**Kick-off memo: indoor delivery robot with cargo box**

Our catalogue customers are small factories, hospital stores and technical colleges. Their staff still walk goods from room to room on trolleys. We want to offer them an autonomous wheeled robot with a lidded cargo box that makes those trips by itself. Plan for 200 a year.

What it has to do:

- Carry 100 kg, at 1 m/s or more on the level.
- Climb and descend 10° ramps fully loaded, and cross 20 mm thresholds and cable covers. Floors are smooth and indoors, sometimes damp from mopping.
- Work an eight-hour shift on one charge.
- Be no wider than 600 mm over everything, and turn round in a 1 m aisle.
- Hold at least 80 litres, with the top of the box no higher than 850 mm so that people can reach in.
- Weigh no more than 100 kg with the box empty.

It shares corridors with people and often backs out of stations, so it must stop for a person ahead or behind. An emergency stop must be in reach from either side. Work to ISO 3691-4. A robot with a flat battery must still be pushable out of the way.

It must use our present charging dock: 48 V, 8 A, through two sprung pins 44 mm apart and 290 mm above the floor.

Customers service it themselves. The battery has to come out from above, without tipping the robot.

The catalogue price is 25,000 euros, and we can spend 15,000 euros on tooling.

We have a general machine shop, a press and sheet shop, welding, painting and an electronics bench. Regular suppliers cover castings, plastic and rubber mouldings, extrusions, gears, springs, timber, plastics fabrication, circuit boards, drives and sensors.

The designer's answer:

**What the ramp and the aisle ask**

I budget 84 kg for the robot and its box, so 184 kg loaded. On 10° the slope pulls with 184 × 9.81 × sin 10° = 313 N. Rolling resistance at 2% adds 36 N. The 1 m aisle calls for turning on the spot, and the 850 mm limit calls for a low deck under the box.

| Choice | Taken | Rejected, and why |
|---|---|---|
| Driven wheels | Mid-length: the bumpers sweep an 834 mm circle | 255 mm behind the centre: about 1,300 mm |
| Keeping them down | Sprung rockers and a swinging tail | Six rigid wheels: at a ramp's foot the driven pair hangs 22 mm clear |
| Battery | Standing, 110 mm thick | Flat, 246 mm long: only 125 mm is free between motors and rear bulkhead |
| Seeing people | Two 275° scanners at opposite corners | One at the nose: blind when backing out |
| Covers | Bent sheet | Large mouldings: their moulds would take the tooling budget |

**Six wheels that stay on the floor**

Each rocker carries a driven wheel and a front caster, and turns on a cross shaft 180 mm ahead of the wheel. The rear casters share a beam that rolls on a lengthwise pin.

At the foot or crest of a 10° ramp the wheel stands 225 × 285 × sin 10° / 508 = 22 mm off the line through the caster contacts. With the frame's own pitch, that turns the rocker 6.1°. Its stops allow 8° up and 6.5° down. A 20 mm hump takes 5.6°.

A pivot midway between wheel and caster would give more grip, but it moves the frame's front support back to 112 mm from the centre. With the load 75 mm forward, that leaves it a lever of 37 mm to hold the tail down, and I estimate that the tail would lift before the brakes reach their 0.32 g. At 180 mm the lever is 105 mm.

The forward pivot leaves little weight on the driven wheels, so springs add some: 430 N × 82 / 225 = 157 N each. I estimate that the driven pair then carries 37% of the loaded weight, 334 N a wheel.

That wheel runs 78 mm outside the shaft's seat. Tripled for a hump, its load bends the 20 mm shaft with 78 N m, or 100 MPa. The front caster runs nearer to the seat and adds less than that. Together they stay under 200 MPa. With half the loaded weight, tripled, 63 mm outside its seat, the tail pin sees 217 MPa. Shaft steel yields above 300 MPa even unhardened.

**Torque at the wheel**

| | N m a wheel |
|---|---|
| Loaded climb, 349 N × 0.09 / 2 | 15.7 |
| The same, speeding up at 0.5 m/s² | 20 |
| Motor, 1.27 × 20 × 0.9, rated as | 22 |
| Peak, held by the driver's current limit | 57 |
| Gearbox limit | 60 |
| Brake, 1.3 × 20 | 26 |

The 20:1 hub gearbox sits inside the wheel, whose middle plane lies between the centres of its two bearings. At 127 rpm the 180 mm wheel runs at 1.2 m/s. Grooves in the tread drain a damp floor.

**A gap to see through, a deck above it**

The scanners hang head down and look through an open slot from 230 to 260 mm above the floor. Four 35 mm posts inside a narrow neck carry the deck across it. The battery and its handles reach 322 mm and the deck's underside is at 325 mm, which puts the deck's top at 331 mm.

The 6 mm deck is aluminium. In steel it would weigh 10 kg more and use up most of the mass margin.

The box is 440 mm high. Two stops inside, 350 mm apart, keep a heavy load near the middle; the end bays are for light goods.

**Pieces and how they are made**

At 200 a year I use cut, bent, welded and turned pieces. The tread is the only one that needs a mould.

| Pieces | Material | Process |
|---|---|---|
| Floor pan, frame top (3 mm); sides, bulkheads, keel struts (4 mm); neck walls, battery tray (2 mm) | S235 | Laser, bend or roll as needed; tenons in slots locate them for welding |
| Rocker and beam plates (10 mm), stop brackets (6 mm) | S355 | Laser; brackets bent; welded |
| Caster plates (8 mm) | S235 | Laser, weld, tap |
| Shaft seats, pivot and stud bosses | S235 | Turn, weld, then ream or tap |
| Rocker shaft, tail pin | Hardened shaft steel | Turn, mill, grind |
| End caps | 11SMnPb30 | Turn |
| Damper springs | Spring steel | Coil |
| Wheel rims, posts | 6061-T6 | Turn; drill the rims |
| Treads | Natural rubber | Mould on the rim |
| Upper tray (2 mm) | S355 | Laser, bend |
| Power shelf, strap, sensor brackets, corner covers | DC01 | Laser, bend |
| Deck | 6061-T6 | Laser, countersink |
| Top plate, panels, side and end covers, load stops | 5052 | Laser; bend, roll or weld as needed |
| Contact block; contacts | Acetal; brass | Mill; turn |
| Battery mat; strap pad | EPDM; sponge | Cut |
| Light lenses; circuit boards | Acrylic; FR4 | Laser; etch |
| Box, lid, grips, guards | PP sheet | Cut; fold hot where bent; weld |

Bought: motors, gearboxes, casters, dampers, bushes, buffers, bumpers, battery, power electronics, computer, safety controller, sensors, switches and fasteners.

**Stopping, and moving a dead robot**

A stop button or bumper cuts drive torque, sets the brakes and opens both contactors at once. A scanner starts a monitored ramp of 1.5 m/s², which takes 1.2² / 3 = 0.48 m of a 0.8 m field. Whether the other 0.32 m covers reaction time and measuring error has to be worked out. The ramp asks 184 × 1.5 = 276 N of the driven pair. Driving forward, that force also takes 276 × 110 / 225 = 135 N off the pair's 668 N through the rockers, so it needs a grip of about 0.5; if a damp floor gives less, the ramp must be gentler and the field longer. The spring brakes hold without power. A small reserve battery can lift them while a button is held: 0.7 Ah at 0.6 A gives over an hour.

**Cables**

Power parts sit low in the frame and signal parts in the tray under the deck. Motor, brake and encoder leads cross to the rockers in free loops under the power shelf. No lead lies over the battery. There are no hoses.

**Building and servicing it**

1. Weld, ream and coat the frame; fit posts, buffers, floor-mounted electrics, shaft and pin.
2. Slide on each rocker, built complete, then its wheel; then the swing beam.
3. Lower in the power shelf, the battery and the upper tray; fit sensors and panels, and plug in the harness.
4. Set the covers on floor pins and screw them near the top, from outside.
5. Close with top plate, deck and box.

For service, box, deck and strap come off and the battery lifts out by its handles.

**Check against the brief**

- 100 kg: met by calculation for drives and shafts, if a heavy load lies between the stops; a safe margin against lifting the tail on the brakes is missed; frame and deck are to be load-tested.
- 1 m/s: met, 1.2.
- 10° ramp: torque and travel met; grip missed on a damp ramp. I estimate 0.5 to climb, 0.6 to hold nose down and 0.7 to stop nose down. A damp ramp may not give that. Before release the shaft must therefore move nearer the wheels, so that the driven pair carries more of the weight; how far follows from a grip test on a damp ramp. The tail gets lighter, so the springs must leave it on the floor when an empty robot brakes, and the rockers' stops must allow their wider swing. Ramps are taken square on, at 0.3 m/s.
- 20 mm thresholds: met for travel; missed from standstill at a square edge. That holds a 100 mm caster back with √(50² − 30²) / 30 = 1.33 times its load: I estimate 760 N for the front pair, against 400 N of drive at a grip of 0.6. The casters must grow. Even then the driven wheels need a grip of √(90² − 70²) / 70 = 0.81 there, so a square edge also needs a run-up or a wedge; the ride is to be tested.
- Eight hours: to be tested. About 61 W driving and 64 W for controls use 1,000 of 1,440 Wh.
- 600 mm width: met, 522 over the bumper caps.
- 1 m aisle: met, 834 mm.
- 80 litres: met, about 92.
- 850 mm height: met, 771.
- 100 kg own mass: 84 estimated; to be weighed.
- Dock: met for position, contacts at 44 and 290 mm. They lie 23 mm inside the bumper's face, so the reach of the dock's pins is to be tested. Its 8 A suits the 30 Ah battery; its end voltage has to be checked against the LiFePO4 cells.
- People ahead and behind, ISO 3691-4: missed for its lying test body, which is 200 mm thick. The scanners look over it from above 230 mm, so they and their slot must come down. The rest is to be tested.
- Stop in reach from either side: one in each side panel, but missed for height: 293 mm, where ISO 13850 recommends 0.6 to 1.7 m. Both must move up beside the box.
- Pushable when flat: the brakes can be lifted for over an hour; the push it takes is to be tested.
- Battery out from above: met. The battery clears its tray by 1 mm a side and every other opening by at least 1.5 mm. The strap's feet are 23 mm long: the rear one ends 96 + 55.5 + 23 = 174.5 mm behind the centre, 1.5 mm short of the upper tray's edge. At 26 mm it would catch 1.5 mm under that edge.
- Price and tooling: not costed; quotes must settle both before release. Bent covers, the self-locating frame and bought drives serve both.

Weak spots: with the load 75 mm forward I estimate that the tail lifts at 0.35 g, barely above the brakes. The load stops must stand closer together before the first robot is delivered; the gap has to be worked out for the shortest heavy load, the brakes' highest torque and the tail as lightened for grip, and it shortens the heavy bay. The cliff sensors look down only 73 mm ahead of the casters. They are a back-up at 0.3 m/s, so stairs must be barred in the map. A robot that loses its place can miss that bar, so the manual makes a waist-high rail or self-closing gate at every stair head and dock edge, with a board at the scanners' height, a condition of a site's first run. The model has none of the changes called for above yet: it still has the shaft 180 mm ahead of the wheels, the present springs and rocker stops, 100 mm casters, scanners that look out above 230 mm, stop buttons at 293 mm, and the load stops 350 mm apart.

design.py (build123d, millimetres) builds the pieces and their assembly, and ends with product, the parts list, where each made piece names the folder of its shop programs. Its other words: bodies: what moves as one, the first standing still; joins: how the copies of a body hold; joints: a tree, each at 0 in the pose drawn; stops: copies that meet at the end of a range; loops: pins that close a linkage; couples: gears, screws, belts and cables; rolls: how it runs on the floor; springs: their two ends; cables: drawn only; order: each copy with the way it comes from, and how far; show: about six seconds of the product at work; along: threaded on before the wire is fixed; carries: the load of its use; yearly: how many are made in a year; spec: the ratings, loads, sizes and flows of such a product; drives: what moves each axis; tools: tool points with their payload. Part 1 of 3:

FILE: design.py
"""Low transport robot with a cargo box: two driven wheels on rockers, four casters. The nose points to -x, its left side is -y."""

from math import cos, radians, sin, tan

from build123d import *


# ---- Outside
LENGTH, WIDTH, CORNER_R, COVER_T = 690, 480, 60, 2
SKIRT_Z, LEDGE_Z, SEAM_X, SEAM = 35, 230, 183, 0.5
COVER_SCREW_Z, SIDE_SCREW_X, END_SCREW_Y = 213, 175, 122
BUMPER_Z, BUMPER_H, BUMPER_OUT, BUMPER_END_X = 65, 30, 20, 214
BAND_L, BAND_W, BAND_Z, BAND_TOP, FACET, FACET_R = 680, 470, 260, 320, 55, 10
PANEL_X, SCANNER_LEG_Y, ANTENNA_LEG_Y = 186, -135, 155
DECK_L, DECK_W, TOP_PLATE_T, DECK_T = 686, 476, 5, 6
DECK_Z = BAND_TOP + TOP_PLATE_T + DECK_T
BOX_L, BOX_W, BOX_H = 590, 370, 440
BOX_T, BOX_FLAP = 3, 30
GRIP_Z, GRIP_SLOT, GRIP_TAB, GUARD, GUARD_T = 336, (70, 30), (44, 60), 40, 2
SPOT_D, SPOT_Y, SPOT_PITCH, SPOTS, ENGRAVED = 8, 165, 65, 6, 0.3
SCANNER_AT, SCANNER_Z, SCANNER_D, SCANNER_H = (-279, -174), 233, 86, 80
CAMERA_Z, CAMERA, ANTENNA_Z = 287, (90, 25, 25), 294
STOP_X, SWITCH_X, CONTROL_Z = 95, -87, 293
WHITE_X, GREEN_X, FRONT_WHITE_Y, BUTTON_ZS, POWER_AT = 135, 155, 116, (283, 306), (90, 300)
SIDE_PANEL_SCREWS = [(x, z) for x in (-176, -24, 176) for z in (271, 309)]
END_PANEL_SCREWS = [(y, 289) for y in (148, 68, -125)]
WHEEL_D, WHEEL_W, TRACK = 180, 45, 420

# ---- Running gear
AXLE_Z = WHEEL_D / 2
# The frame hangs on the rockers 45 behind the front casters' contact, and the springs press the driven wheels down.
# Wherever the load lies between its stops, a grip of 0.5 climbs 10 degrees, and 0.6 holds there nose down.
PIVOT_X, PIVOT_Z, ROCKER_SWING, BEAM_Z, BEAM_SWING = -180, 110, (-8, 6.5), 130, 8
CASTER_X, CASTER_Y, CASTER_H, CASTER_D, CASTER_W, TRAIL = 255, 145, 130, 100, 32, 30
CASTER_HOLES, CASTER_TOP_T, CASTER_PLATE, CASTER_TENON = (60, 80), 4, (84, 104, 8), (30, 7)
ARM_T, ROCKER_Y, RING_R, KNUCKLE_R, HORN_R, TONGUE_X = 10, 160, 56, 22, 12, 95
PIN_D, PIN_PLAY, END_PLAY, SHIM_T, CAP_D, CAP_T, CAP_RECESS = 20, 0.04, 0.1, 1.5, 28, 7, 1
BUSH_D, BUSH_L, BUSH_FLANGE_T, CAP_RECESS_D, LEAD_IN = 23, 15, 1.5, 20.5, 0.6
BOSS_D, PIVOT_PILOT, PIVOT_IN, PIVOT_OUT = 36, 32, 25, 15
THRUST = BUSH_FLANGE_T + END_PLAY + SHIM_T  # from a pivot boss to the face beside it
SPIGOT_D, GEARBOX_PCD, HUB_D, WHEEL_PCD, RIM_D, COUNTERBORE = 80, 96, 100, 116, 148, (9.5, 11)
HUB_SEAT = TRACK / 2 - WHEEL_W / 2 - ROCKER_Y - ARM_T  # from the rocker's face to the rim's
MOTOR_FACE, MOTOR_PCD, MOTOR_SECTIONS, RATIO = -18, 70, (-85, -118, -138), 20  # 60 mm servo flange: pilot 50, shaft 14
HUB_BEARINGS, GROOVES = (19, 36), (-9, 9)
DAMPER_X, DAMPER_Y, DAMPER_Z, DAMPER_L, DAMPER_DIP, DAMPER_STROKE = -175, 154, 195, 150, 18, 18
HORN_X, HORN_Z = DAMPER_X + DAMPER_L * cos(radians(DAMPER_DIP)), DAMPER_Z - DAMPER_L * sin(radians(DAMPER_DIP))
# 12.4 N/mm and 430 N as fitted, 82 from the pivot: each spring adds 160 N to its driven wheel
SPRING_FROM, SPRING_TO, SPRING_D, SPRING_WIRE, SPRING_COILS, SPRING_PRELOAD = 32, 130, 30, 4, 12, 35
BUFFER_D, BUFFER_H, BUFFER_X, BUFFER_Y, BEAM_BUFFER_Y = 20, 15, 83, 165, 115
STOP_Z, STOP_T, STOP_R, STOP_W, STOP_REACH, STOP_PIN_ZS = (35, 170), 6, 10, 34, 50, (80, 125)
STUD_D, STUD_L, STUD_PILOT = 20, 18, (12, 3)

# ---- Frame
PAN_T, WALL_T, SHEET_T, WELD_GAP = 3, 4, 2, 0.2
FLOOR_Z, FRAME_Z = SKIRT_Z, LEDGE_Z - COVER_T
PAN_Z, WALL_TOP = FLOOR_Z - PAN_T, FRAME_Z - PAN_T
# The plates locate each other for welding, by tenons in slots
TENON, SIDE_TENON_XS, BULKHEAD_TENON_Y, BULKHEAD_EAR, NECK_TENON_X, BEAM_TENON_Y = 20, (136, 174), 80, 12, 100, 130
TUB_X, TUB_Y, STRUT_X, STRUT_W, KEEL_Y, KEEL_H, WING_X = 155, 126, 216, 66, 40, 28, (112, 160)
EAR_X, REAR_EAR_X, REAR_EAR_TIP, MOTOR_NOTCH, TOP_Y, LIP_H = 225, CASTER_X + STUD_D, 10, (84, 158), 145, 24
SEAT_PILOT, SEAT_COLLAR = 30, 16
SEAT_OUT = ROCKER_Y - PIVOT_IN - THRUST - TUB_Y
SHAFT_HALF = ROCKER_Y + PIVOT_OUT + THRUST + CAP_RECESS
BEAM_X = CASTER_X - ARM_T / 2
PIN_L = BEAM_X + PIVOT_OUT + THRUST + CAP_RECESS - TUB_X
SHAFT_FLATS = (-TUB_Y + SEAT_COLLAR / 2, TUB_Y - SEAT_COLLAR / 2)
PIN_NOTCHES, PIN_FLATS = (WALL_T + SEAT_COLLAR / 2,), (STRUT_X - TUB_X - SEAT_COLLAR / 2,)
FLAT_W, FLAT_R, NOTCH_W, NOTCH_R, TAP_DEPTH = 10, 9, 6.2, 7.5, 14
POST_AT, POST_D, POST_NECK_D, NECK_X, NECK_Y, NECK_R = (195, 102), 35, 25, 225, 140, 30
SIDE_TAB_AT, END_TAB_AT, LEG_TAB_AT, TAB, SIDE_TAB_W, LEG_TAB_X, WING_Y = (121, 226), (331, 20), (150, 226), 22, 30, 200, 233
DOWEL_D, FOOT_HOLE = 5, 6.5  # the covers' feet have play on their pins, to take up the scatter of the welded frame
COVER_PIN_HOLE = DOWEL_D - 0.02  # reamed H7: only the press fit holds these m6 pins in the floor
KEEL_HOLE_Z, TOP_HOLE_AT, GROMMET_D = BUMPER_Z, (204, 40), 16
BUMPER_SCREW_Y, BUMPER_SCREW_X, CLIFF_X, CLIFF_PITCH, CLIFF_WINDOW = 75, 236, 298, 34, 14

# ---- Power bay
BATTERY, BATTERY_X, MAT_T, STRAP_W, STRAP_T, STRAP_FOOT = (110, 246, 250), 96, 3, 40, 3, 23  # the rear foot passes the upper tray's edge
BATTERY_Z, HANDLE_Y = FLOOR_Z + SHEET_T + MAT_T, 80
PAD_T, PAD_SQUEEZE = 10, 3
STRAP_SCREW, STRAP_H = BATTERY[0] / 2 + 17, BATTERY_Z + BATTERY[2] + PAD_T - PAD_SQUEEZE - FRAME_Z
SHELF_X, SHELF_Y, SHELF_Z, HANGER_Y, HANGER_W, LUG = (-150, 8), 112, 168, 70, 40, 22
SHELF_SCREWS = [(x, s * HANGER_Y) for x in (SHELF_X[0] - 15, SHELF_X[1] + 15) for s in (-1, 1)]
EAR_T, LEAD_SLOT, LEAD_SLOT_AT, MOTOR_LEADS, LOOP_R = 3, (22, 96), (-52, 53), ((92, 6), (52, 4), (24, 4)), 28
LOW_X, CONVERTER_Y, CONVERTER_PITCH, RESISTOR_PITCH = -98, 68, 78, 88
DRIVER_AT, DRIVER_HOLES = (-105, -48), (56, 112)
POWER_BOARD_AT, POWER_BOARD, POWER_BOARD_HOLES = (-105, 65), (76, 92), (66, 82)
CONTACTOR_X, CONTACTOR_Y, CONTACTOR_PITCH, PRECHARGE_PITCH = -18, 68, 52, 42
BOARD_T, BOARD_LIFT, LIGHT_LIFT = 1.6, 8, 6

# ---- Upper tray
TRAY_Z, RETURN = BAND_Z + SHEET_T, 20
TRAY_FLOOR = TRAY_Z + SHEET_T
TRAY_X, TRAY_Y = BAND_L / 2 - COVER_T, BAND_W / 2 - COVER_T
SIDE_WALLS = ((-PANEL_X, -115), (-60, 20), (166, PANEL_X))
END_WALLS = ((SCANNER_LEG_Y, -60), (58, 77), (138, ANTENNA_LEG_Y))
TOP_SCREWS = ((-150, -221), (0, -221), (176, -221), (-326, -100))
CORNER_TAB, CORNER_TAB_W = 20, 16
CORNER_SCREWS = ((-195, -222), (-327, SCANNER_LEG_Y - 9), (-195, 222), (-327, ANTENNA_LEG_Y + 9))
SCANNER_BACK, SCANNER_FEET, SCANNER_SCREWS = 55, ((72, -30), (72, 30)), ((-14, -22), (-14, 22), (36, -22), (36, 22))
CAMERA_PITCH, CAMERA_FEET = 45, ((14, -20), (14, 20))
COMPUTER_AT, COMPUTER_HOLES = (-227, 0), (70, 148)
SAFETY_AT, SAFETY_HOLES = (245, 0), (60, 112)
NETWORK_AT, NETWORK_PITCH = (0, -172), 108
IMU_AT, IMU_PITCH, RESERVE_AT, RESERVE_PITCH = (-135, -152), 48, (-95, 158), 88
CONTROL_BOARD_AT, CONTROL_BOARD, CONTROL_BOARD_HOLES = (45, 171), (150, 74), (140, 64)
POWER_PLUGS = {"in": (-26, 0), "drives": (26, 24), "24 V": (26, -6), "12 V": (26, -26)}
FUSES = {rail: (0, y + 3) for rail, (x, y) in POWER_PLUGS.items() if rail != "in"}
CONTROL_PLUGS = {name: (x, y) for y, row in (
    (-28, (("light 1", -58), ("computer", -47), ("reserve", -35), ("supply", -22), ("driver", -7), ("network", 6), ("battery", 17), ("safety", 38), ("fan", 52), ("light 3", 61))),
    (28, (("light 2", -56), ("button 1", -42), ("button 2", -28), ("button 3", -14), ("button 4", 0), ("button 5", 14), ("button 6", 28), ("light 4", 56)))) for name, x in row}
LIGHT_AT, LIGHT_BOARD, LIGHT_PITCH, LIGHT_PLUG_X, LENS_T = (180, 198), (64, 18), 54, -12, 3
RELEASE_X, SOCKET_X, FAN_Y, FAN_PITCH, REAR_Z, CONTACT_PITCH, BLOCK, BLOCK_PITCH, CONTACT_SEAT = 45, 145, 107, 32, 290, 44, (104, 36, 10), 88, (24, 2)
KEYED_D, KEY_W, KEY_SPAN = 22.3, 3.2, 24.1  # the 22 mm cut-out of IEC 60947-5-1, with its key recess
DECK_NUTS, DECK_NUT_D = (450, 300), 10.5
LOAD_BAY, LOAD_STOP, LOAD_STOP_T = 350, (80, 344, 80), 3

CLEAR = {3: 3.4, 4: 4.5, 5: 5.5, 6: 6.6, 8: 9}
PITCH = {3: 0.5, 4: 0.7, 5: 0.8, 6: 1, 8: 1.25, 12: 0.75, 16: 1, 20: 1, 22: 1}
CLINCH, CLINCH_H, THIN_NUT = {4: 5.4, 5: 6.4}, 2, 3  # holes for self-clinching nuts
SIDES = (-1, 1)
ON_FLOOR, BELOW = (Align.CENTER, Align.CENTER, Align.MIN), (Align.CENTER, Align.CENTER, Align.MAX)


# ---- Sketch helpers

def upright(heading, across=0):
    """An upright plane that runs toward heading (degrees about z), so far to the left of the origin."""
    c, s = cos(radians(heading)), sin(radians(heading))
    return Plane((-across * s, across * c, 0), x_dir=(c, s, 0), z_dir=(s, -c, 0))


def bent(plane, path, t, r):
    """Section of a bent sheet: path is one of its faces, the metal lies to the left, r is the inside radius."""
    points, faces = [Vector(p) for p in path], []
    ways = [(b - a).normalized() for a, b in zip(points, points[1:])]
    left = [Vector(-w.Y, w.X) for w in ways]
    for shift in (0, t):
        at, edges = points[0] + left[0] * shift, []
        for k, corner in enumerate(points[1:-1]):
            turn = 1 if ways[k].cross(ways[k + 1]).Z > 0 else -1
            radius = r + t if turn > 0 else r
            centre = corner - ways[k] * radius * tan(radians(ways[k].get_angle(ways[k + 1])) / 2) + left[k] * turn * radius
            arc = [centre - n * (turn * radius - shift) for n in (left[k], (left[k] + left[k + 1]).normalized(), left[k + 1])]
            edges += [Edge.make_line(at, arc[0]), Edge.make_three_point_arc(*arc)]
            at = arc[2]
        faces += [*edges, Edge.make_line(at, points[-1] + left[-1] * shift)]
    ends = [Edge.make_line(points[k], points[k] + left[k] * t) for k in (0, -1)]
    return plane * Face(Wire(faces + ends))


def outline(plane, corners):
    """A closed outline; a corner with a third number is rounded to that radius."""
    face = Face(Wire.make_polygon([c[:2] for c in corners]))
    for x, y, *r in corners:
        if r:
            face = face.fillet_2d(r[0], [face.vertices().sort_by_distance((x, y, 0))[0]])
    return plane * (face if face.normal_at().Z > 0 else -face)


def grid(dx, dy, at=(0, 0)):
    """The corners of a hole pattern; a pitch of 0 gives a pair."""
    return [(at[0] + x, at[1] + y) for x in sorted({-dx / 2, dx / 2}) for y in sorted({-dy / 2, dy / 2})]


def circle(pcd, count, start=0):
    return [(pcd / 2 * cos(radians(start + 360 * k / count)), pcd / 2 * sin(radians(start + 360 * k / count))) for k in range(count)]


def both_ends(points):
    """The points, and the same turned half round."""
    return [(s * x, s * y) for s in (1, -1) for x, y in points]


def turned(point, degrees, about=(0, 0)):
    c, s = cos(radians(degrees)), sin(radians(degrees))
    return about[0] + point[0] * c - point[1] * s, about[1] + point[0] * s + point[1] * c


def facing(at, way, x_dir=None):
    """The place whose z axis points that way."""
    return Location(Plane(at, x_dir=x_dir, z_dir=way))


# Hole patterns that two pieces share
POSTS = grid(2 * POST_AT[0], 2 * POST_AT[1])
SIDE_TAB_PINS = grid(2 * SIDE_TAB_AT[0], 2 * SIDE_TAB_AT[1])
END_TAB_PINS = grid(2 * END_TAB_AT[0], 2 * END_TAB_AT[1]) + grid(2 * LEG_TAB_AT[0], 2 * LEG_TAB_AT[1])
STRAP_SCREWS = grid(2 * STRAP_SCREW, 0, (BATTERY_X, 0))
LEAD_SLOTS = grid(0, 2 * LEAD_SLOT_AT[1], (LEAD_SLOT_AT[0], 0))
CLIFF_SCREWS = both_ends(grid(CLIFF_PITCH, 0, (-CLIFF_X, 0)))
LOW_SCREWS = [*(p for s in SIDES for p in grid(CONVERTER_PITCH, 0, (LOW_X, s * CONVERTER_Y))), *grid(RESISTOR_PITCH, 0, (LOW_X, 0))]
SHELF_UNIT_SCREWS = [*grid(*DRIVER_HOLES, DRIVER_AT), *(p for s in SIDES for p in grid(0, CONTACTOR_PITCH, (CONTACTOR_X, s * CONTACTOR_Y))), *grid(0, PRECHARGE_PITCH, (CONTACTOR_X, 0))]
TRAY_UNIT_SCREWS = [*grid(*COMPUTER_HOLES, COMPUTER_AT), *grid(*SAFETY_HOLES, SAFETY_AT), *grid(NETWORK_PITCH, 0, NETWORK_AT), *grid(IMU_PITCH, 0, IMU_AT), *grid(RESERVE_PITCH, 0, RESERVE_AT)]
SCANNER_FOOT_SCREWS = both_ends([turned(p, 45, SCANNER_AT) for p in SCANNER_FEET])
CAMERA_BACK = -BAND_L / 2 + CAMERA[2]
CAMERA_FOOT_SCREWS = [(CAMERA_BACK + x, y) for x, y in CAMERA_FEET]
LIGHTS = grid(2 * LIGHT_AT[0], 2 * LIGHT_AT[1])
LIGHT_SCREWS = [p for at in LIGHTS for p in grid(LIGHT_PITCH, 0, at)]
BOARD_SCREWS = grid(*POWER_BOARD_HOLES, POWER_BOARD_AT), grid(*CONTROL_BOARD_HOLES, CONTROL_BOARD_AT)
STANDOFF_D = 4.2
STRUT_TENONS = grid(2 * STRUT_X + WALL_T, 0)
BULKHEAD_PITCH, SIDE_PITCH = 2 * TUB_X + WALL_T, 2 * TUB_Y + WALL_T
SLOT_L, SLOT_W = TENON + WELD_GAP, WALL_T + WELD_GAP


# ---- Frame: one weldment

def make_floor_pan():
    """Floor with a channel keel to each end, and wings on which the covers stand; nothing stands out below it"""
    flat, nose = KEEL_Y - 2 * PAN_T, LENGTH / 2 - COVER_T - 3
    with BuildPart() as part:
        with BuildSketch():
            RectangleRounded(2 * (TUB_X + 2 * WALL_T), 2 * (TUB_Y + 2 * WALL_T), 2)
            Rectangle(2 * nose, 2 * flat)
            with GridLocations(sum(WING_X), 0, 2, 1):
                RectangleRounded(WING_X[1] - WING_X[0], 2 * WING_Y, 4)
        extrude(amount=PAN_T)
        root = TUB_X + 16
        for s in SIDES:
            keel = [(-KEEL_Y, KEEL_H), (-KEEL_Y, 0), (KEEL_Y, 0), (KEEL_Y, KEEL_H)]
            extrude(bent(upright(90, s * (nose + root) / 2), keel, PAN_T, PAN_T), (nose - root) / 2, both=True)
        with BuildSketch():
            with Locations(*grid(2 * SIDE_TENON_XS[0], SIDE_PITCH)):
                Rectangle(SLOT_L, SLOT_W)
            with Locations(*grid(BULKHEAD_PITCH, 2 * BULKHEAD_TENON_Y), *STRUT_TENONS):
                Rectangle(SLOT_W, SLOT_L)
        extrude(amount=PAN_T, mode=Mode.SUBTRACT)
        for points, d in ((SIDE_TAB_PINS + END_TAB_PINS, COVER_PIN_HOLE), (CLIFF_SCREWS + LOW_SCREWS, 4), (grid(2 * CLIFF_X, 0), CLIFF_WINDOW)):
            with Locations(*points):
                Hole(d / 2)
    return part.part


def make_frame_side():
    """Lies in x and height; the motor swings in the notch, the knuckle carries the rocker shaft, the ears the posts, and the rear ear runs on past the swing beam's stop"""
    end, (notch, notch_top), front, chin, ear = TUB_X + WALL_T, MOTOR_NOTCH, PIVOT_X - KNUCKLE_R, PIVOT_Z - KNUCKLE_R, WALL_TOP - 40
    corners = [(notch / 2, notch_top, 10), (notch / 2, FLOOR_Z), (end, FLOOR_Z), (end, ear, 10), (REAR_EAR_X, WALL_TOP - REAR_EAR_TIP, 4), (REAR_EAR_X, WALL_TOP), (-EAR_X, WALL_TOP), (-EAR_X, WALL_TOP - 16, 4),
               (front, ear, 10), (front, chin, KNUCKLE_R), (-end, chin, 10), (-end, FLOOR_Z), (-notch / 2, FLOOR_Z), (-notch / 2, notch_top, 10)]
    with BuildPart() as part:
        with BuildSketch():
            add(outline(Plane.XY, corners))
            with Locations(*[p for x, z in zip(SIDE_TENON_XS, (FLOOR_Z, WALL_TOP)) for p in grid(2 * x, 0, (0, z))]):
                Rectangle(TENON, 2 * PAN_T)
            with Locations(*grid(BULKHEAD_PITCH, 0, (0, WALL_TOP))):
                Rectangle(SLOT_W, 2 * (BULKHEAD_EAR + WELD_GAP), mode=Mode.SUBTRACT)
            with Locations((BATTERY_X, FLOOR_Z)):
                Rectangle(SLOT_L, 2 * (SHEET_T + WELD_GAP), mode=Mode.SUBTRACT)
        extrude(amount=WALL_T)
        for points, d in (([(PIVOT_X, PIVOT_Z)], SEAT_PILOT + WELD_GAP), ([(DAMPER_X, DAMPER_Z)], STUD_PILOT[0] + WELD_GAP), ([(BUFFER_X, z) for z in STOP_PIN_ZS], DOWEL_D)):
            with Locations(*points):
                Hole(d / 2)
    return part.part


def make_bulkhead():
    """Lies in y and height; its ears drop into the frame sides, and the rear one takes a seat of the tail pin"""
    with BuildPart() as part:
        with BuildSketch():
            with Locations((0, (FLOOR_Z + WALL_TOP) / 2)):
                Rectangle(2 * TUB_Y, WALL_TOP - FLOOR_Z)
            with Locations((0, WALL_TOP - BULKHEAD_EAR / 2)):
                Rectangle(2 * (TUB_Y + WALL_T), BULKHEAD_EAR)
            with Locations(*grid(2 * BULKHEAD_TENON_Y, 0, (0, FLOOR_Z))):
                Rectangle(TENON, 2 * PAN_T)
            with Locations((0, BEAM_Z)):
                Circle((SEAT_PILOT + WELD_GAP) / 2, mode=Mode.SUBTRACT)
                with GridLocations(140, 0, 2, 1), GridLocations(18, 0, 4, 1):
                    SlotOverall(100, 8, rotation=90, mode=Mode.SUBTRACT)
        extrude(amount=WALL_T)
    return part.part


def make_keel_strut():
    """The front one, about the robot's centre. Its leg is a shear web to the bulkhead, and passes the rocker shaft; the rear one takes a seat of the tail pin"""
    x, y, high = -STRUT_X - WALL_T, STRUT_W / 2, WALL_TOP - FLOOR_Z
    with BuildPart() as part:
        extrude(bent(Plane.XY, [(-TUB_X - WALL_T, y), (x, y), (x, -y)], WALL_T, WALL_T), high, dir=(0, 0, 1))
        with Locations((*STRUT_TENONS[0], high / 2)):
            Box(WALL_T, TENON, high + 2 * PAN_T)
        for z, d in ((BEAM_Z, SEAT_PILOT + WELD_GAP), (KEEL_HOLE_Z, GROMMET_D)):
            with Locations(facing((x, 0, z - FLOOR_Z), (1, 0, 0))):
                Hole(d / 2)
        with Locations(facing((PIVOT_X, y, PIVOT_Z - FLOOR_Z), (0, 1, 0))):
            Hole(PIN_D / 2 + 2)
    return part.part


def make_frame_top():
    """Top plate of the frame, with lips for the covers' screws"""
    x, y, drop = LENGTH / 2 - COVER_T, WIDTH / 2 - COVER_T, PAN_T - LIP_H
    with BuildPart() as part:
        with BuildSketch():
            RectangleRounded(2 * (x - 2 * PAN_T), 2 * TOP_Y, 5)
            Rectangle(2 * PANEL_X, 2 * (y - 2 * PAN_T))
            with Locations((sum(SHELF_X) / 2, 0)):
                RectangleRounded(SHELF_X[1] - SHELF_X[0] + 4, 2 * TUB_Y - 4, 4, mode=Mode.SUBTRACT)
            with Locations((BATTERY_X, 0)):
                RectangleRounded(BATTERY[0] + 3, BATTERY[1] + 3, 3, mode=Mode.SUBTRACT)
            with GridLocations(0, 375, 1, 2):
                RectangleRounded(290, 55, 15, mode=Mode.SUBTRACT)
            with GridLocations(556, 0, 2, 1):
                RectangleRounded(76, 180, 15, mode=Mode.SUBTRACT)
            with Locations(*grid(2 * SIDE_TENON_XS[1], SIDE_PITCH)):
                Rectangle(SLOT_L, SLOT_W, mode=Mode.SUBTRACT)
            with Locations(*STRUT_TENONS):
                Rectangle(SLOT_W, SLOT_L, mode=Mode.SUBTRACT)
            with Locations(*grid(2 * NECK_TENON_X, 2 * (NECK_Y - SHEET_T) + PAN_T - WELD_GAP)):  # the neck walls bear on their inner edges
                Rectangle(SLOT_L, PAN_T, mode=Mode.SUBTRACT)
        extrude(amount=PAN_T)
        for heading, reach, half in ((0, x, TOP_Y - 10), (180, x, TOP_Y - 10), (90, y, PANEL_X), (270, y, PANEL_X)):
            extrude(bent(upright(heading), [(reach, drop), (reach, PAN_T), (reach - 3 * PAN_T, PAN_T)], PAN_T, PAN_T), half, both=True)
        for points, d in ((POSTS, CLEAR[8]), (SHELF_SCREWS + STRAP_SCREWS, CLINCH[5]), (both_ends([TOP_HOLE_AT]), GROMMET_D),
                          (grid(0, 2 * BEAM_BUFFER_Y, (CASTER_X, 0)), STUD_PILOT[0] + WELD_GAP)):
            with Locations(*points):
                Hole(d / 2)
        for plane, pitch in ((Plane.XZ, 2 * SIDE_SCREW_X), (Plane.YZ, 2 * END_SCREW_Y)):
            with Locations(plane), Locations(*grid(pitch, 0, (0, COVER_SCREW_Z - WALL_TOP))):
                Hole(CLINCH[4] / 2)
    return part.part


def make_neck_wall():
    """Half of the dark wall behind the scan gap"""
    path = [(-WELD_GAP, NECK_Y), (-NECK_X, NECK_Y), (-NECK_X, -NECK_Y), (-WELD_GAP, -NECK_Y)]
    with BuildPart() as part:
        extrude(bent(Plane.XY, path, SHEET_T, NECK_R - SHEET_T), TRAY_Z - FRAME_Z, dir=(0, 0, 1))
        with Locations(*grid(0, 2 * NECK_Y - SHEET_T, (-NECK_TENON_X, 0))):
            Box(TENON, SHEET_T, PAN_T, align=BELOW)
    return part.part


def make_stop_bracket():
    """Channel that holds a rocker's two buffers; it opens toward +x, and sits on two dowels for welding"""
    low, high = STOP_Z
    with BuildPart() as part:
        extrude(bent(upright(0), [(STOP_REACH, high - low), (0, high - low), (0, 0), (STOP_REACH, 0)], STOP_T, STOP_R), STOP_W / 2, both=True)
        with Locations((BUFFER_Y - TUB_Y - WALL_T, 0)):
            Hole(6 / 2)
        with Locations(*[facing((0, 0, z - low), (1, 0, 0)) for z in STOP_PIN_ZS]):
            Hole((DOWEL_D + WELD_GAP) / 2)
    return part.part


def make_battery_tray():
    """Its tenons lie in notches of the frame sides"""
    x = BATTERY[0] / 2 + 1 + SHEET_T
    with BuildPart() as part:
        extrude(bent(upright(0), [(-x, 34), (-x, 0), (x, 0), (x, 34)], SHEET_T, SHEET_T), BATTERY[1] / 2 - 13, both=True)
        Box(3 * TENON, 2 * TUB_Y - WELD_GAP, SHEET_T, align=ON_FLOOR)
        Box(TENON, 2 * (TUB_Y + WALL_T), SHEET_T, align=ON_FLOOR)
    return part.part


SEAT_PROFILE = [(BOSS_D / 2 - 0.5, -SEAT_COLLAR), (BOSS_D / 2, 0.5 - SEAT_COLLAR), (BOSS_D / 2, 0), (SEAT_PILOT / 2, 0), (SEAT_PILOT / 2, SEAT_OUT - 0.5), (SEAT_PILOT / 2 - 0.5, SEAT_OUT)]
PIVOT_PROFILE = [(BOSS_D / 2 - 0.5, -PIVOT_IN), (BOSS_D / 2, 0.5 - PIVOT_IN), (BOSS_D / 2, 0), (PIVOT_PILOT / 2, 0), (PIVOT_PILOT / 2, PIVOT_OUT - 0.5), (PIVOT_PILOT / 2 - 0.5, PIVOT_OUT)]
STUD_PROFILE = [(STUD_D / 2 - 0.5, -STUD_L), (STUD_D / 2, 0.5 - STUD_L), (STUD_D / 2, 0), (STUD_PILOT[0] / 2, 0), (STUD_PILOT[0] / 2, STUD_PILOT[1] - 0.5), (STUD_PILOT[0] / 2 - 0.5, STUD_PILOT[1])]


def bored(profile, d, lead=LEAD_IN):
    """Half section of a turned piece with a through bore that has a lead-in at each end."""
    low, high = profile[0][1], profile[-1][1]
    return outline(Plane.XZ, [*profile, (d / 2 + lead, high), (d / 2, high - lead), (d / 2, low + lead), (d / 2 + lead, low)])


def solid(profile):
    """Half section of a turned piece without a bore."""
    return outline(Plane.XZ, [(0, profile[0][1]), *profile, (0, profile[-1][1])])


def make_shaft_seat():
    """Welded boss for the rocker shaft or the tail pin, with its set screw"""
    with BuildPart() as part:
        revolve(bored(SEAT_PROFILE, PIN_D))
        with Locations(facing((0, 0, -SEAT_COLLAR / 2), (0, 1, 0))):
            Cylinder(6 / 2, BOSS_D, align=ON_FLOOR, mode=Mode.SUBTRACT)
    return part.part


def make_stud_boss():
    """Welded boss, tapped M6, for a damper or a buffer"""
    with BuildPart() as part:
        revolve(solid(STUD_PROFILE))
        Hole(6 / 2)
    return part.part


# ---- Suspension

def make_rocker_plate():
    """Lies in x and height about the wheel's axis. Each edge of the tongue lies flat on a buffer at the end of the swing; the horn stands square to the damper"""
    up, down, (rise, droop) = STOP_Z[1] - STOP_T - BUFFER_H, STOP_Z[0] + STOP_T + BUFFER_H, ROCKER_SWING
    pivot, horn = (PIVOT_X, PIVOT_Z - AXLE_Z), (HORN_X, HORN_Z - AXLE_Z)
    edge = lambda x, face, swing: (x, pivot[1] + (face - PIVOT_Z + (x - PIVOT_X) * sin(radians(swing))) / cos(radians(swing)))
    on_horn = lambda along, across: turned((along, across), -DAMPER_DIP, horn)
    seat, nose, front, chin = CASTER_H + CASTER_PLATE[2] - AXLE_Z, -CASTER_X - CASTER_PLATE[0] / 2 + 6, PIVOT_X - KNUCKLE_R, pivot[1] - KNUCKLE_R
    corners = [edge(30, down, droop), (*edge(TONGUE_X, down, droop), 2), (*edge(TONGUE_X, up, rise), 2), edge(30, up, rise), (20, 50),
               (*on_horn(HORN_R, HORN_R), HORN_R), (*on_horn(-HORN_R, HORN_R), HORN_R), (*on_horn(-HORN_R, -2 * HORN_R), 6), (front, seat + 32, 40), (nose, seat + 12, 4), (nose, seat),
               (front, seat, 6), (front, chin, KNUCKLE_R), (PIVOT_X + 20, chin, 40), (-30, -28)]
    with BuildPart() as part:
        with BuildSketch():
            add(outline(Plane.XY, corners))
            Circle(RING_R)
            with Locations((-CASTER_X, seat)):
                Rectangle(CASTER_TENON[0], 2 * CASTER_TENON[1])
        extrude(amount=ARM_T)
        Hole(SPIGOT_D / 2)
        for points, d in ((circle(GEARBOX_PCD, 6, 30), CLEAR[6]), ([pivot], PIVOT_PILOT + WELD_GAP), ([horn], 6)):
            with Locations(*points):
                Hole(d / 2)
    return part.part


def make_beam_plate():
    """Lies in y and height about its pivot. The top edge lies flat on a buffer at the end of the swing"""
    face, seat, tip = WALL_TOP - STUD_L - BUFFER_H - BEAM_Z, CASTER_H + CASTER_PLATE[2] - BEAM_Z, CASTER_Y + CASTER_PLATE[1] / 2 - 6
    edge = lambda y: (face - y * sin(radians(BEAM_SWING))) / cos(radians(BEAM_SWING))
    half = [(20, -28, 25), (82, seat, 10), (tip, seat), (tip, edge(tip), 4), (75, edge(75), 20), (20, 34, 25)]
    with BuildPart() as part:
        with BuildSketch():
            add(outline(Plane.XY, half + [(-y, *rest) for y, *rest in half[::-1]]))
            with Locations(*grid(2 * BEAM_TENON_Y, 0, (0, seat))):
                Rectangle(CASTER_TENON[0], 2 * CASTER_TENON[1])
        extrude(amount=ARM_T)
        Hole((PIVOT_PILOT + WELD_GAP) / 2)
    return part.part


def make_pivot_boss():
    """Reamed H7 for two flanged bushes"""
    with BuildPart() as part:
        revolve(bored(PIVOT_PROFILE, BUSH_D))
    return part.part


def make_caster_plate():
    """Caster pattern 80 x 60, M8; +y points out of the robot. One slot takes a rocker's tenon, the other the beam's"""
    slot = CASTER_TENON[0] + WELD_GAP, ARM_T + WELD_GAP
    with BuildPart() as part:
        with BuildSketch():
            RectangleRounded(*CASTER_PLATE[:2], 8)
            for y, turn in ((ROCKER_Y + ARM_T / 2, 0), (BEAM_TENON_Y, 90)):
                with Locations((0, y - CASTER_Y)):
                    Rectangle(*slot, rotation=turn, mode=Mode.SUBTRACT)
        extrude(amount=CASTER_PLATE[2])
        with Locations(*grid(*CASTER_HOLES)):
            Hole(8 / 2)
    return part.part


def tapped_end(z, way, d, depth):
    """Half section of a blind tapped hole that enters at height z: thread, then the drill's run-out and point."""
    core, drilled = (d - PITCH[d]) / 2, depth + 3 * PITCH[d]
    return outline(Plane.XZ, [(r, z + way * h) for r, h in ((0, 0), (d / 2, 0), (d / 2, depth), (core, depth), (core, drilled), (0, drilled + 0.6 * core))])


def pivot_pin(low, high, flats, tapped, notches=()):
    r = (PIN_D - PIN_PLAY) / 2
    with BuildPart() as part:
        revolve(solid([(r - 0.8, low), (r, low + 0.8), (r, high - 0.8), (r - 0.8, high)]))
        for z, way in tapped:
            revolve(tapped_end(z, way, 6, TAP_DEPTH), mode=Mode.SUBTRACT)
        for places, wide, floor in ((flats, FLAT_W, FLAT_R), (notches, NOTCH_W, NOTCH_R)):
            for z in places:
                with Locations((0, floor + PIN_D / 2, z)):
                    Box(PIN_D, PIN_D, wide, mode=Mode.SUBTRACT)
    return part.part


def make_rocker_shaft():
    return pivot_pin(-SHAFT_HALF, SHAFT_HALF, SHAFT_FLATS, ((-SHAFT_HALF, 1), (SHAFT_HALF, -1)))


def make_tail_pin():
    """The front set screw stands in a notch, which takes the rear casters' pull"""
    return pivot_pin(0, PIN_L, PIN_FLATS, ((PIN_L, -1),), PIN_NOTCHES)


def make_end_cap():
    """The recess centres it on the shaft's end; the outer shim is chosen to leave 0.1 of end play"""
    with BuildPart() as part:
        revolve(solid([(CAP_D / 2, 0), (CAP_D / 2, CAP_T - 0.5), (CAP_D / 2 - 0.5, CAP_T)]))
        Cylinder(CAP_RECESS_D / 2, CAP_RECESS, align=ON_FLOOR, mode=Mode.SUBTRACT)
        with Locations((0, 0, CAP_T)):
            CounterSinkHole(CLEAR[6] / 2, 1.12 * 6, counter_sink_angle=90)
    return part.part


def make_damper_spring():
    return ring(SPRING_D - 2 * SPRING_WIRE, SPRING_D, 0, SPRING_TO - SPRING_FROM)


RIM_PROFILE = [(RIM_D / 2, 0), (RIM_D / 2, WHEEL_W)]


def make_wheel_rim():
    """Centred on the gearbox's 100 mm hub"""
    with BuildPart() as part:
        revolve(bored(RIM_PROFILE, HUB_D, 1))
        with Locations((0, 0, WHEEL_W)), Locations(*circle(WHEEL_PCD, 8)):
            CounterBoreHole(CLEAR[5] / 2, COUNTERBORE[0] / 2, COUNTERBORE[1])
    return part.part


def tread_section(inner):
    r = WHEEL_D / 2
    grooves = [p for g in GROOVES for p in ((r, WHEEL_W / 2 + g - 2), (r - 3, WHEEL_W / 2 + g - 1.25), (r - 3, WHEEL_W / 2 + g + 1.25), (r, WHEEL_W / 2 + g + 2))]
    return outline(Plane.XZ, [(inner, 0), (r, 0, 4), *grooves, (r, WHEEL_W, 4), (inner, WHEEL_W)])


def make_tread():
    """Bonded to the rim; the grooves drain a wet floor"""
    with BuildPart() as part:
        revolve(tread_section(RIM_D / 2))
    return part.part


# ---- Pieces of the power bay

def make_battery_mat():
    with BuildPart() as part:
        with BuildSketch():
            RectangleRounded(BATTERY[0] - 6, BATTERY[1] - 30, 5)
        extrude(amount=MAT_T)
    return part.part


def make_strap_pad():
    """Firm closed-cell EPDM sponge, at its free thickness; the strap squeezes it onto the battery"""
    with BuildPart() as part:
        with BuildSketch():
            RectangleRounded(BATTERY[0] - 10, STRAP_W - 2, 5)
        extrude(amount=PAD_T)
    return part.part


def make_battery_strap():
    x = BATTERY[0] / 2 + 0.5
    with BuildPart() as part:
        extrude(bent(upright(0), [(-x - STRAP_FOOT, 0), (-x, 0), (-x, STRAP_H), (x, STRAP_H), (x, 0), (x + STRAP_FOOT, 0)], STRAP_T, STRAP_T), STRAP_W / 2, both=True)
        with Locations(*grid(2 * STRAP_SCREW, 0)):
            Hole(CLEAR[5] / 2)
    return part.part


def make_power_shelf():
    """Hangs in the frame top, above the motors; the slots pass the motors' leads"""
    (front, back), rise = SHELF_X, FRAME_Z - SHELF_Z + SHEET_T
    with BuildPart() as part:
        with BuildSketch():
            with Locations(((front + back) / 2, 0)):
                RectangleRounded(back - front - 4 * SHEET_T, 2 * SHELF_Y, 4)
            with Locations(*LEAD_SLOTS):
                RectangleRounded(*LEAD_SLOT, 6, mode=Mode.SUBTRACT)
        extrude(amount=SHEET_T)
        for heading, reach in ((0, back), (180, -front)):
            for s in SIDES:
                path = [(reach - 3 * SHEET_T, 0), (reach, 0), (reach, rise - SHEET_T), (reach + LUG, rise - SHEET_T)]
                extrude(bent(upright(heading, s * HANGER_Y), path, SHEET_T, SHEET_T), HANGER_W / 2, both=True)
        for points, d in ((SHELF_SCREWS, CLEAR[5]), (SHELF_UNIT_SCREWS, CLINCH[4]), (BOARD_SCREWS[0], STANDOFF_D)):
            with Locations(*points):
                Hole(d / 2)
    return part.part


# ---- Upper tray and deck

POST_H = BAND_TOP - FRAME_Z
POST_PROFILE = [(POST_D / 2 - 0.5, 0), (POST_D / 2, 0.5), (POST_D / 2, TRAY_Z - FRAME_Z), (POST_NECK_D / 2, TRAY_Z - FRAME_Z), (POST_NECK_D / 2, POST_H - 1), (POST_NECK_D / 2 - 1, POST_H)]
POST_TAPS = ((0, 1, 8, 20), (POST_H, -1, 6, 17))


def make_post():
    """Carries the deck on its top and the tray on its shoulder"""
    with BuildPart() as part:
        revolve(solid(POST_PROFILE))
        for tap in POST_TAPS:
            revolve(tapped_end(*tap), mode=Mode.SUBTRACT)
    return part.part


def make_upper_tray():
    """Floor of the band; it lies on the posts' shoulders. Its walls stand only where the panels are screwed, and their tops are screwed to the top plate"""
    x, y, high = TRAY_X - 2 * SHEET_T, TRAY_Y - 2 * SHEET_T, BAND_TOP - TRAY_Z
    with BuildPart() as part:
        with BuildSketch() as floor:
            Rectangle(2 * x, 2 * y)
            chamfer(floor.vertices(), FACET - 7)
            with Locations((3, 0)):
                RectangleRounded(346, 2 * TUB_Y, 15, mode=Mode.SUBTRACT)
            for turn in (0, 180):
                with Locations(Rot(0, 0, turn) * Pos(SCANNER_AT) * Rot(0, 0, 45) * Pos(-SCANNER_D / 2, 0)):
                    SlotCenterToCenter(SCANNER_D, SCANNER_D + 3, mode=Mode.SUBTRACT)
            with Locations(*LIGHTS):
                RectangleRounded(LIGHT_PITCH - 12, LIGHT_BOARD[1] - 8, 2, mode=Mode.SUBTRACT)
        extrude(amount=SHEET_T)
        for turn in (0, 180):
            for heading, reach, sign, walls in ((270, TRAY_Y, 1, SIDE_WALLS), (180, TRAY_X, -1, END_WALLS)):
                for a, b in walls:
                    path = [(reach - 3 * SHEET_T, 0), (reach, 0), (reach, high), (reach - RETURN, high)]
                    extrude(bent(upright(heading + turn, sign * (a + b) / 2), path, SHEET_T, SHEET_T), (b - a) / 2, both=True)
            with Locations(Rot(0, 0, turn)):
                with Locations(*[facing((a, -TRAY_Y, z - TRAY_Z), (0, -1, 0)) for a, z in SIDE_PANEL_SCREWS], *[facing((-TRAY_X, a, z - TRAY_Z), (-1, 0, 0)) for a, z in END_PANEL_SCREWS],
                               *[Pos(*p, high) for p in TOP_SCREWS]):
                    Hole(CLINCH[4] / 2, 2 * SHEET_T)
        for points, d in ((POSTS, POST_NECK_D + 0.5), (TRAY_UNIT_SCREWS + SCANNER_FOOT_SCREWS + CAMERA_FOOT_SCREWS, CLINCH[4]), (both_ends(CORNER_SCREWS), CLEAR[4]), (LIGHT_SCREWS + BOARD_SCREWS[1], STANDOFF_D)):
            with Locations(*points):
                Hole(d / 2, 2 * SHEET_T)
    return part.part


def make_top_plate():
    with BuildPart() as part:
        with BuildSketch():
            RectangleRounded(DECK_L, DECK_W, CORNER_R - 2)
            RectangleRounded(356, 420, 20, mode=Mode.SUBTRACT)
            with GridLocations(530, 0, 2, 1):
                RectangleRounded(80, 150, 20, mode=Mode.SUBTRACT)
        extrude(amount=TOP_PLATE_T)
        for points, d in ((POSTS, CLEAR[6]), (grid(*DECK_NUTS), 16)):
            with Locations(*points):
                Hole(d / 2)
        with Locations(*[(*p, TOP_PLATE_T) for p in both_ends(TOP_SCREWS)]):
            CounterSinkHole(CLEAR[4] / 2, 1.12 * 4, counter_sink_angle=90)
    return part.part


def make_deck():
    """Four M8 nuts on 450 x 300 take the load's fixture; the holes lie under the box"""
    with BuildPart() as part:
        with BuildSketch():
            RectangleRounded(DECK_L, DECK_W, CORNER_R - 2)
        extrude(amount=DECK_T)
        with Locations(*grid(*DECK_NUTS)):
            Hole(DECK_NUT_D / 2)
        with Locations(*[(*p, DECK_T) for p in POSTS]):
            CounterSinkHole(CLEAR[6] / 2, 1.12 * 6, counter_sink_angle=90)
    return part.part


def make_scanner_bracket():
    """The scanner hangs under it; +x points into the robot"""
    back, top = SCANNER_BACK + 1, SCANNER_Z + SCANNER_H - TRAY_FLOOR
    with BuildPart() as part:
        extrude(bent(upright(0), [(-24, top), (back, top), (back, 0), (back + 28, 0)], PAN_T, PAN_T), 36, both=True)
        for points, d in ((SCANNER_SCREWS, CLEAR[5]), (SCANNER_FEET, CLEAR[4])):
            with Locations(*points):
                Hole(d / 2)
    return part.part


def make_camera_bracket():
    """Camera pattern: two M3, 45 apart"""
    high = CAMERA_Z - TRAY_FLOOR
    with BuildPart() as part:
        extrude(bent(upright(0), [(0, high + 10), (0, 0), (22, 0)], SHEET_T, SHEET_T), 30, both=True)
        with Locations(*CAMERA_FEET):
            Hole(CLEAR[4] / 2)
        with Locations(Plane.YZ), Locations(*grid(CAMERA_PITCH, 0, (0, high))):
            Hole(CLEAR[3] / 2)
    return part.part


def make_light_lens():
    with BuildPart() as part:
        with BuildSketch():
            RectangleRounded(*LIGHT_BOARD, 4)
        extrude(amount=LENS_T)
    return part.part


def board(size, holes):
    with BuildPart() as part:
        Box(*size, BOARD_T, align=ON_FLOOR)
        with Locations(*grid(*holes)):
            Hole(3.2 / 2)
    return part.part


def make_light_board():
    return board(LIGHT_BOARD, (LIGHT_PITCH, 0))


def make_power_board():
    """The small holes take the fuse holders' pegs"""
    with BuildPart() as part:
        add(board(POWER_BOARD, POWER_BOARD_HOLES))
        with Locations(*FUSES.values()):
            Hole(2.4 / 2)
    return part.part


def make_control_board():
    return board(CONTROL_BOARD, CONTROL_BOARD_HOLES)


def make_contact_block():
    """Insulates the two charging contacts"""
    with BuildPart() as part:
        with BuildSketch():
            RectangleRounded(*BLOCK[:2], 6)
        extrude(amount=BLOCK[2])
        with Locations(*[(*p, BLOCK[2]) for p in grid(CONTACT_PITCH, 0)]):
            CounterBoreHole(CLEAR[6] / 2, CONTACT_SEAT[0] / 2 + 0.1, CONTACT_SEAT[1])
        with Locations(*grid(BLOCK_PITCH, 0)):
            Hole(4 / 2)
    return part.part


CONTACT_STUD, CONTACT_HEAD = 18, 6
CONTACT_PROFILE = [(2.3, -CONTACT_STUD), (3, 0.7 - CONTACT_STUD), (3, -4), (2.3, -4), (2.3, -2), (3, -2), (3, 0), (CONTACT_SEAT[0] / 2, 0), (CONTACT_SEAT[0] / 2, CONTACT_HEAD - 1), (CONTACT_SEAT[0] / 2 - 1, CONTACT_HEAD)]


def make_charge_contact():
    """The dock's sprung pins press on its head; M6 stud"""
    with BuildPart() as part:
        revolve(solid(CONTACT_PROFILE))
    return part.part


# ---- Covers

def make_end_wall():
    """The front one, about the robot's centre; its feet lie on the keel and the floor's wings, and their forks slide onto pins there."""
    x, y, start, t, r = LENGTH / 2, WIDTH / 2, SEAM_X + SEAM / 2, COVER_T, FOOT_HOLE / 2
    fork = [(-r, -r, 2), (r, -r), (12, -5), (12, 5), (r, r), (-r, r, 2)]
    with BuildPart() as part:
        extrude(bent(Plane.XY, [(-start, y), (-x, y), (-x, -y), (-start, -y)], t, CORNER_R - t), FRAME_Z - SKIRT_Z, dir=(0, 0, 1))
        with Locations((-x, 0, 0)):
            Box(4 * t, 2 * (KEEL_Y - 8 + t), 2 * t, align=ON_FLOOR, mode=Mode.SUBTRACT)
        extrude(bent(upright(180), [(x - TAB, 0), (x, 0), (x, 3 * t)], t, t), KEEL_Y - 8, both=True)
        middle, wide, tip = (start + LEG_TAB_X) / 2, LEG_TAB_X - start, LEG_TAB_AT[0] - 10
        for s in SIDES:
            with Locations((-middle, s * y, 0)):
                Box(wide + 2 * t, 4 * t, 2 * t, align=ON_FLOOR, mode=Mode.SUBTRACT)
            extrude(bent(upright(90 * s, s * middle), [(y - TAB, 0), (y, 0), (y, 3 * t)], t, t), wide / 2, both=True)
            with Locations((-(start + tip) / 2, s * LEG_TAB_AT[1], 0)):
                Box(start - tip, 2 * (LEG_TAB_AT[1] - y + TAB), t, align=ON_FLOOR)
        with BuildSketch(), Locations(*[p for p in END_TAB_PINS if p[0] < 0]):
            add(outline(Plane.XY, fork))
        extrude(amount=t, mode=Mode.SUBTRACT)
        with Locations(Plane.YZ):
            with Locations(*grid(2 * END_SCREW_Y, 0, (0, COVER_SCREW_Z - SKIRT_Z)), *grid(2 * BUMPER_SCREW_Y, 0, (0, BUMPER_Z - SKIRT_Z))):
                Hole(CLEAR[4] / 2)
            with Locations((0, BUMPER_Z - SKIRT_Z)):
                Hole(5)
        with Locations(facing((-BUMPER_SCREW_X, 0, BUMPER_Z - SKIRT_Z), (0, 1, 0))):
            Hole(CLEAR[4] / 2)
    return part.part


def make_end_ledge():
    """Welded on the end wall and ground flush."""
    x, y, start, inner = LENGTH / 2, WIDTH / 2, SEAM_X + SEAM / 2, (NECK_X + 1, NECK_Y + 1)
    half = [(-x, y, CORNER_R), (-start, y), (-start, inner[1]), (-inner[0], inner[1], NECK_R + 1)]
    with BuildPart() as part:
        extrude(outline(Plane.XY, half + [(a, -b, *r) for a, b, *r in half[::-1]]), COVER_T)
    return part.part


def make_side_cover():
    """The left one, about the robot's centre; its feet drop over pins on the floor's wings"""
    y, high, half, t = WIDTH / 2, LEDGE_Z - SKIRT_Z, SEAM_X - SEAM / 2, COVER_T
    with BuildPart() as part:
        extrude(bent(upright(270), [(y, 0), (y, high), (NECK_Y + 1, high)], t, t), half, both=True)
        for s in SIDES:
            with Locations((s * SIDE_TAB_AT[0], -y, 0)):
                Box(SIDE_TAB_W + 2 * t, 4 * t, 2 * t, align=ON_FLOOR, mode=Mode.SUBTRACT)
            extrude(bent(upright(270, s * SIDE_TAB_AT[0]), [(y - TAB, 0), (y, 0), (y, 3 * t)], t, t), SIDE_TAB_W / 2, both=True)
        with Locations(*[p for p in SIDE_TAB_PINS if p[1] < 0]):
            Hole(FOOT_HOLE / 2, 2 * t)
        with Locations(Plane.XZ), Locations(*grid(2 * SIDE_SCREW_X, 0, (0, COVER_SCREW_Z - SKIRT_Z))):
            Hole(CLEAR[4] / 2)
    return part.part


def corner_cover(s, leg, screws):
    """The front corner on side s, about the robot's centre; the tabs lie under the tray."""
    x, y, t, start, end = BAND_L / 2, BAND_W / 2, COVER_T, PANEL_X + SEAM, abs(leg) + SEAM
    path = [(-start, s * y), (FACET - x, s * y), (-x, s * (y - FACET)), (-x, s * end)][::s]
    with BuildPart() as part:
        extrude(bent(Plane.XY, path, t, FACET_R), BAND_TOP - BAND_Z - SEAM, dir=(0, 0, 1))
        for heading, reach, across in ((90 * s, y, s * (start + CORNER_TAB_W / 2)), (180, x, -s * (end + CORNER_TAB_W / 2))):
            with Locations(Rot(0, 0, heading) * Pos(reach, across)):
                Box(4 * t, CORNER_TAB_W + 2 * t, 2 * t, align=ON_FLOOR, mode=Mode.SUBTRACT)
            extrude(bent(upright(heading, across), [(reach - CORNER_TAB, 0), (reach, 0), (reach, 3 * t)], t, t), CORNER_TAB_W / 2, both=True)
        with Locations(*screws):
            Hole(CLINCH[4] / 2)
    return part.part


def make_scanner_corner():
    return corner_cover(-1, SCANNER_LEG_Y, CORNER_SCREWS[:2])


ANTENNA = facing(((FACET - BAND_L) / 2, (BAND_W - FACET) / 2, ANTENNA_Z), (-1, 1, 0))

def make_antenna_corner():
    with BuildPart() as part:
        add(corner_cover(1, ANTENNA_LEG_Y, CORNER_SCREWS[2:]))
        with Locations(Pos(0, 0, -BAND_Z) * ANTENNA):
            Hole(12.3 / 2, 2 * COVER_T)
    return part.part


def panel(start, end, screws, holes, keyed=()):
    """A flat panel of the band, seen from outside: along it, and height above the floor. keyed: where along it the 22 mm controls sit."""
    with BuildPart() as part:
        with BuildSketch():
            with Locations(((start + end) / 2, (BAND_Z + BAND_TOP - SEAM) / 2)):
                RectangleRounded(end - start, BAND_TOP - BAND_Z - SEAM, 1)
            for x in keyed:
                with Locations((x, CONTROL_Z)):
                    Circle(KEYED_D / 2, mode=Mode.SUBTRACT)
                    Rectangle(KEY_W, KEY_SPAN - KEYED_D / 2, align=(Align.CENTER, Align.MIN), mode=Mode.SUBTRACT)
        extrude(amount=COVER_T)
        for at, d in [*((p, CLEAR[4]) for p in screws), *holes]:
            with Locations(at):
                Hole(d / 2)
    return part.part


def make_left_panel():
    return panel(-PANEL_X, PANEL_X, SIDE_PANEL_SCREWS, [((x, z), 12.3) for x in (WHITE_X, GREEN_X) for z in BUTTON_ZS], (STOP_X, SWITCH_X))


def make_right_panel():
    """Brake release, stop button, service socket and air inlet"""
    with BuildPart() as part:
        add(panel(-PANEL_X, PANEL_X, SIDE_PANEL_SCREWS, [], (RELEASE_X, STOP_X, SOCKET_X)))
        with BuildSketch(), Locations((SWITCH_X, REAR_Z)), GridLocations(8, 0, 6, 1):
            SlotOverall(36, 4, rotation=90)
        extrude(amount=COVER_T, mode=Mode.SUBTRACT)
    return part.part


def end_panel(holes):
    return panel(-ANTENNA_LEG_Y, -SCANNER_LEG_Y, [(-y, z) for y, z in END_PANEL_SCREWS], holes)


def make_front_panel():
    with BuildPart() as part:
        add(end_panel([*(((-FRONT_WHITE_Y, z), 12.3) for z in BUTTON_ZS), ((-POWER_AT[0], POWER_AT[1]), 16.3)]))
        with BuildSketch(), Locations((0, CAMERA_Z)):
            SlotOverall(CAMERA[0] + 1.5, CAMERA[1] + 1.5)
        extrude(amount=COVER_T, mode=Mode.SUBTRACT)
    return part.part


def make_rear_panel():
    """Charging contacts and fan"""
    holes = [*((p, CONTACT_SEAT[0] + 6) for p in grid(CONTACT_PITCH, 0, (0, REAR_Z))), *((p, CLEAR[4]) for p in grid(BLOCK_PITCH, 0, (0, REAR_Z))), *((p, CLEAR[3]) for p in grid(FAN_PITCH, FAN_PITCH, (-FAN_Y, REAR_Z)))]
    with BuildPart() as part:
        add(end_panel(holes))
        with BuildSketch(), Locations((-FAN_Y, REAR_Z)):
            for x, length in ((-14, 20), (-7, 32), (0, 36), (7, 32), (14, 20)):
                with Locations((x, 0)):
                    SlotOverall(length, 4, rotation=90)
        extrude(amount=COVER_T, mode=Mode.SUBTRACT)
    return part.part


# ---- Cargo box

def make_box_body():
    """Bottom and long sides."""
    y, high = BOX_W / 2, BOX_H - BOX_T
    with BuildPart() as part:
        extrude(bent(upright(90), [(-y, high), (-y, 0), (y, 0), (y, high)], BOX_T, BOX_T), BOX_L / 2 - GUARD_T, both=True)
        with Locations(*grid(*DECK_NUTS)):
            Hole(CLEAR[8] / 2)
    return part.part


BOX_SPOTS = [(SPOT_Y, BOX_H / 2 + (k - (SPOTS - 1) / 2) * SPOT_PITCH) for k in range(SPOTS)]


def make_box_end():
    """Lies across the box and in height above the deck, with its three flaps up."""
    y, t = BOX_W / 2 - BOX_T, BOX_T
    with BuildPart() as part:
        with BuildSketch():
            with Locations((0, (BOX_H + 3 * t) / 2)):
                Rectangle(2 * (y - 2 * t), BOX_H - 3 * t)
            with Locations((0, GRIP_Z)):
                RectangleRounded(*GRIP_SLOT, 10, mode=Mode.SUBTRACT)
                RectangleRounded(*GRIP_TAB, 8, mode=Mode.SUBTRACT)
        extrude(amount=t)
        for heading, reach, across, half in ((0, y, (BOX_H + 2 * t) / 2, BOX_H / 2 - 3 * t), (180, y, -(BOX_H + 2 * t) / 2, BOX_H / 2 - 3 * t), (270, -t, 0, y - 3 * t)):
            extrude(bent(upright(heading, across), [(reach - 3 * t, 0), (reach, 0), (reach, BOX_FLAP)], t, t), half, both=True)
        with BuildSketch(), Locations(*BOX_SPOTS):
            Circle(SPOT_D / 2 + ENGRAVED / 2)
            Circle(SPOT_D / 2 - ENGRAVED / 2, mode=Mode.SUBTRACT)
        extrude(amount=ENGRAVED, mode=Mode.SUBTRACT)
    return part.part


def make_box_lid():
    """Lies on the long sides; its flaps tuck in behind the ends."""
    x, t = BOX_L / 2 - BOX_T - 1, BOX_T
    with BuildPart() as part:
        Box(2 * (x - 2 * t), BOX_W - 1, t, align=ON_FLOOR)
        extrude(bent(upright(0), [(x, t - BOX_FLAP), (x, t), (-x, t), (-x, t - BOX_FLAP)], t, t), BOX_W / 2 - 3 * t - 1, both=True)
    return part.part


def make_box_grip():
    """Doubles the end wall round the hand hole."""
    with BuildPart() as part:
        with BuildSketch():
            RectangleRounded(GRIP_SLOT[0] + 36, GRIP_TAB[1] + 30, 10)
            RectangleRounded(*GRIP_SLOT, 10, mode=Mode.SUBTRACT)
        extrude(amount=BOX_T)
    return part.part


def make_corner_guard():
    with BuildPart() as part:
        extrude(bent(Plane.XY, [(GUARD_T, -GUARD), (GUARD_T, GUARD_T), (-GUARD, GUARD_T)], GUARD_T, GUARD_T), GUARD / 2, both=True)
    return part.part


def make_load_stop():
    """The rear one, about the robot's centre. A heavy load goes between the pair, which keeps the centre of one 200 long within 75 of the robot's"""
    x, (foot, wide, high), t = LOAD_BAY / 2, LOAD_STOP, LOAD_STOP_T
    with BuildPart() as part:
        extrude(bent(upright(0), [(x, high), (x, 0), (x + foot, 0)], t, 4), wide / 2, both=True)
        fillet(part.edges().group_by(SortBy.LENGTH)[0], 8)
        with Locations(*[p for p in grid(*DECK_NUTS) if p[0] > 0]):
            Hole(CLEAR[8] / 2)
    return part.part


# ---- Standard parts

def ring(bore, outside, low, high):
    with BuildPart() as part:
        revolve(outline(Plane.XZ, [(bore / 2, low), (outside / 2, low), (outside / 2, high), (bore / 2, high)]))
    return part.part


def screw(d, length, head):
    """head: its half section from the shank up; the hexagon socket is sunk in its top."""
    key, top = {3: 2, 4: 2.5, 5: 3, 6: 4, 8: 5}[d], head[-1][1]
    with BuildPart() as part:
        revolve(solid([(d / 2 - 0.5, -length), (d / 2, 0.5 - length), *head]))
        with BuildSketch(Plane.XY.offset(top)):
            RegularPolygon(key / 2, 6, major_radius=False)
        extrude(amount=-0.35 * d, mode=Mode.SUBTRACT)
    return part.part


def cap_screw(d, length):
    r = {4: 7, 5: 8.5, 6: 10, 8: 13}[d] / 2
    return screw(d, length, [(d / 2, 0), (r, 0), (r, 0.9 * d), (r - 0.1 * d, d)])


def button_screw(d, length):
    r, k = {3: 5.7, 4: 7.6, 5: 9.5, 6: 10.5, 8: 14}[d] / 2, 0.55 * d
    return screw(d, length, [(d / 2, 0), (r, 0), (r, 0.15 * k), (0.9 * r, 0.4 * k), (0.7 * r, 0.75 * k), (0.45 * r, k)])


def sunk_screw(d, length):
    return screw(d, length, [(d / 2, -0.62 * d), (1.12 * d, 0)])


def nut(d, flats, high):
    with BuildPart() as part:
        with BuildSketch():
            RegularPolygon(flats / 2, 6, major_radius=False)
            Circle(d / 2, mode=Mode.SUBTRACT)
        extrude(amount=high)
    return part.part


def dowel(length):
    r = DOWEL_D / 2
    with BuildPart() as part:
        revolve(solid([(r - 0.5, 0), (r, 0.5), (r, length - 0.5), (r - 0.5, length)]))
    return part.part
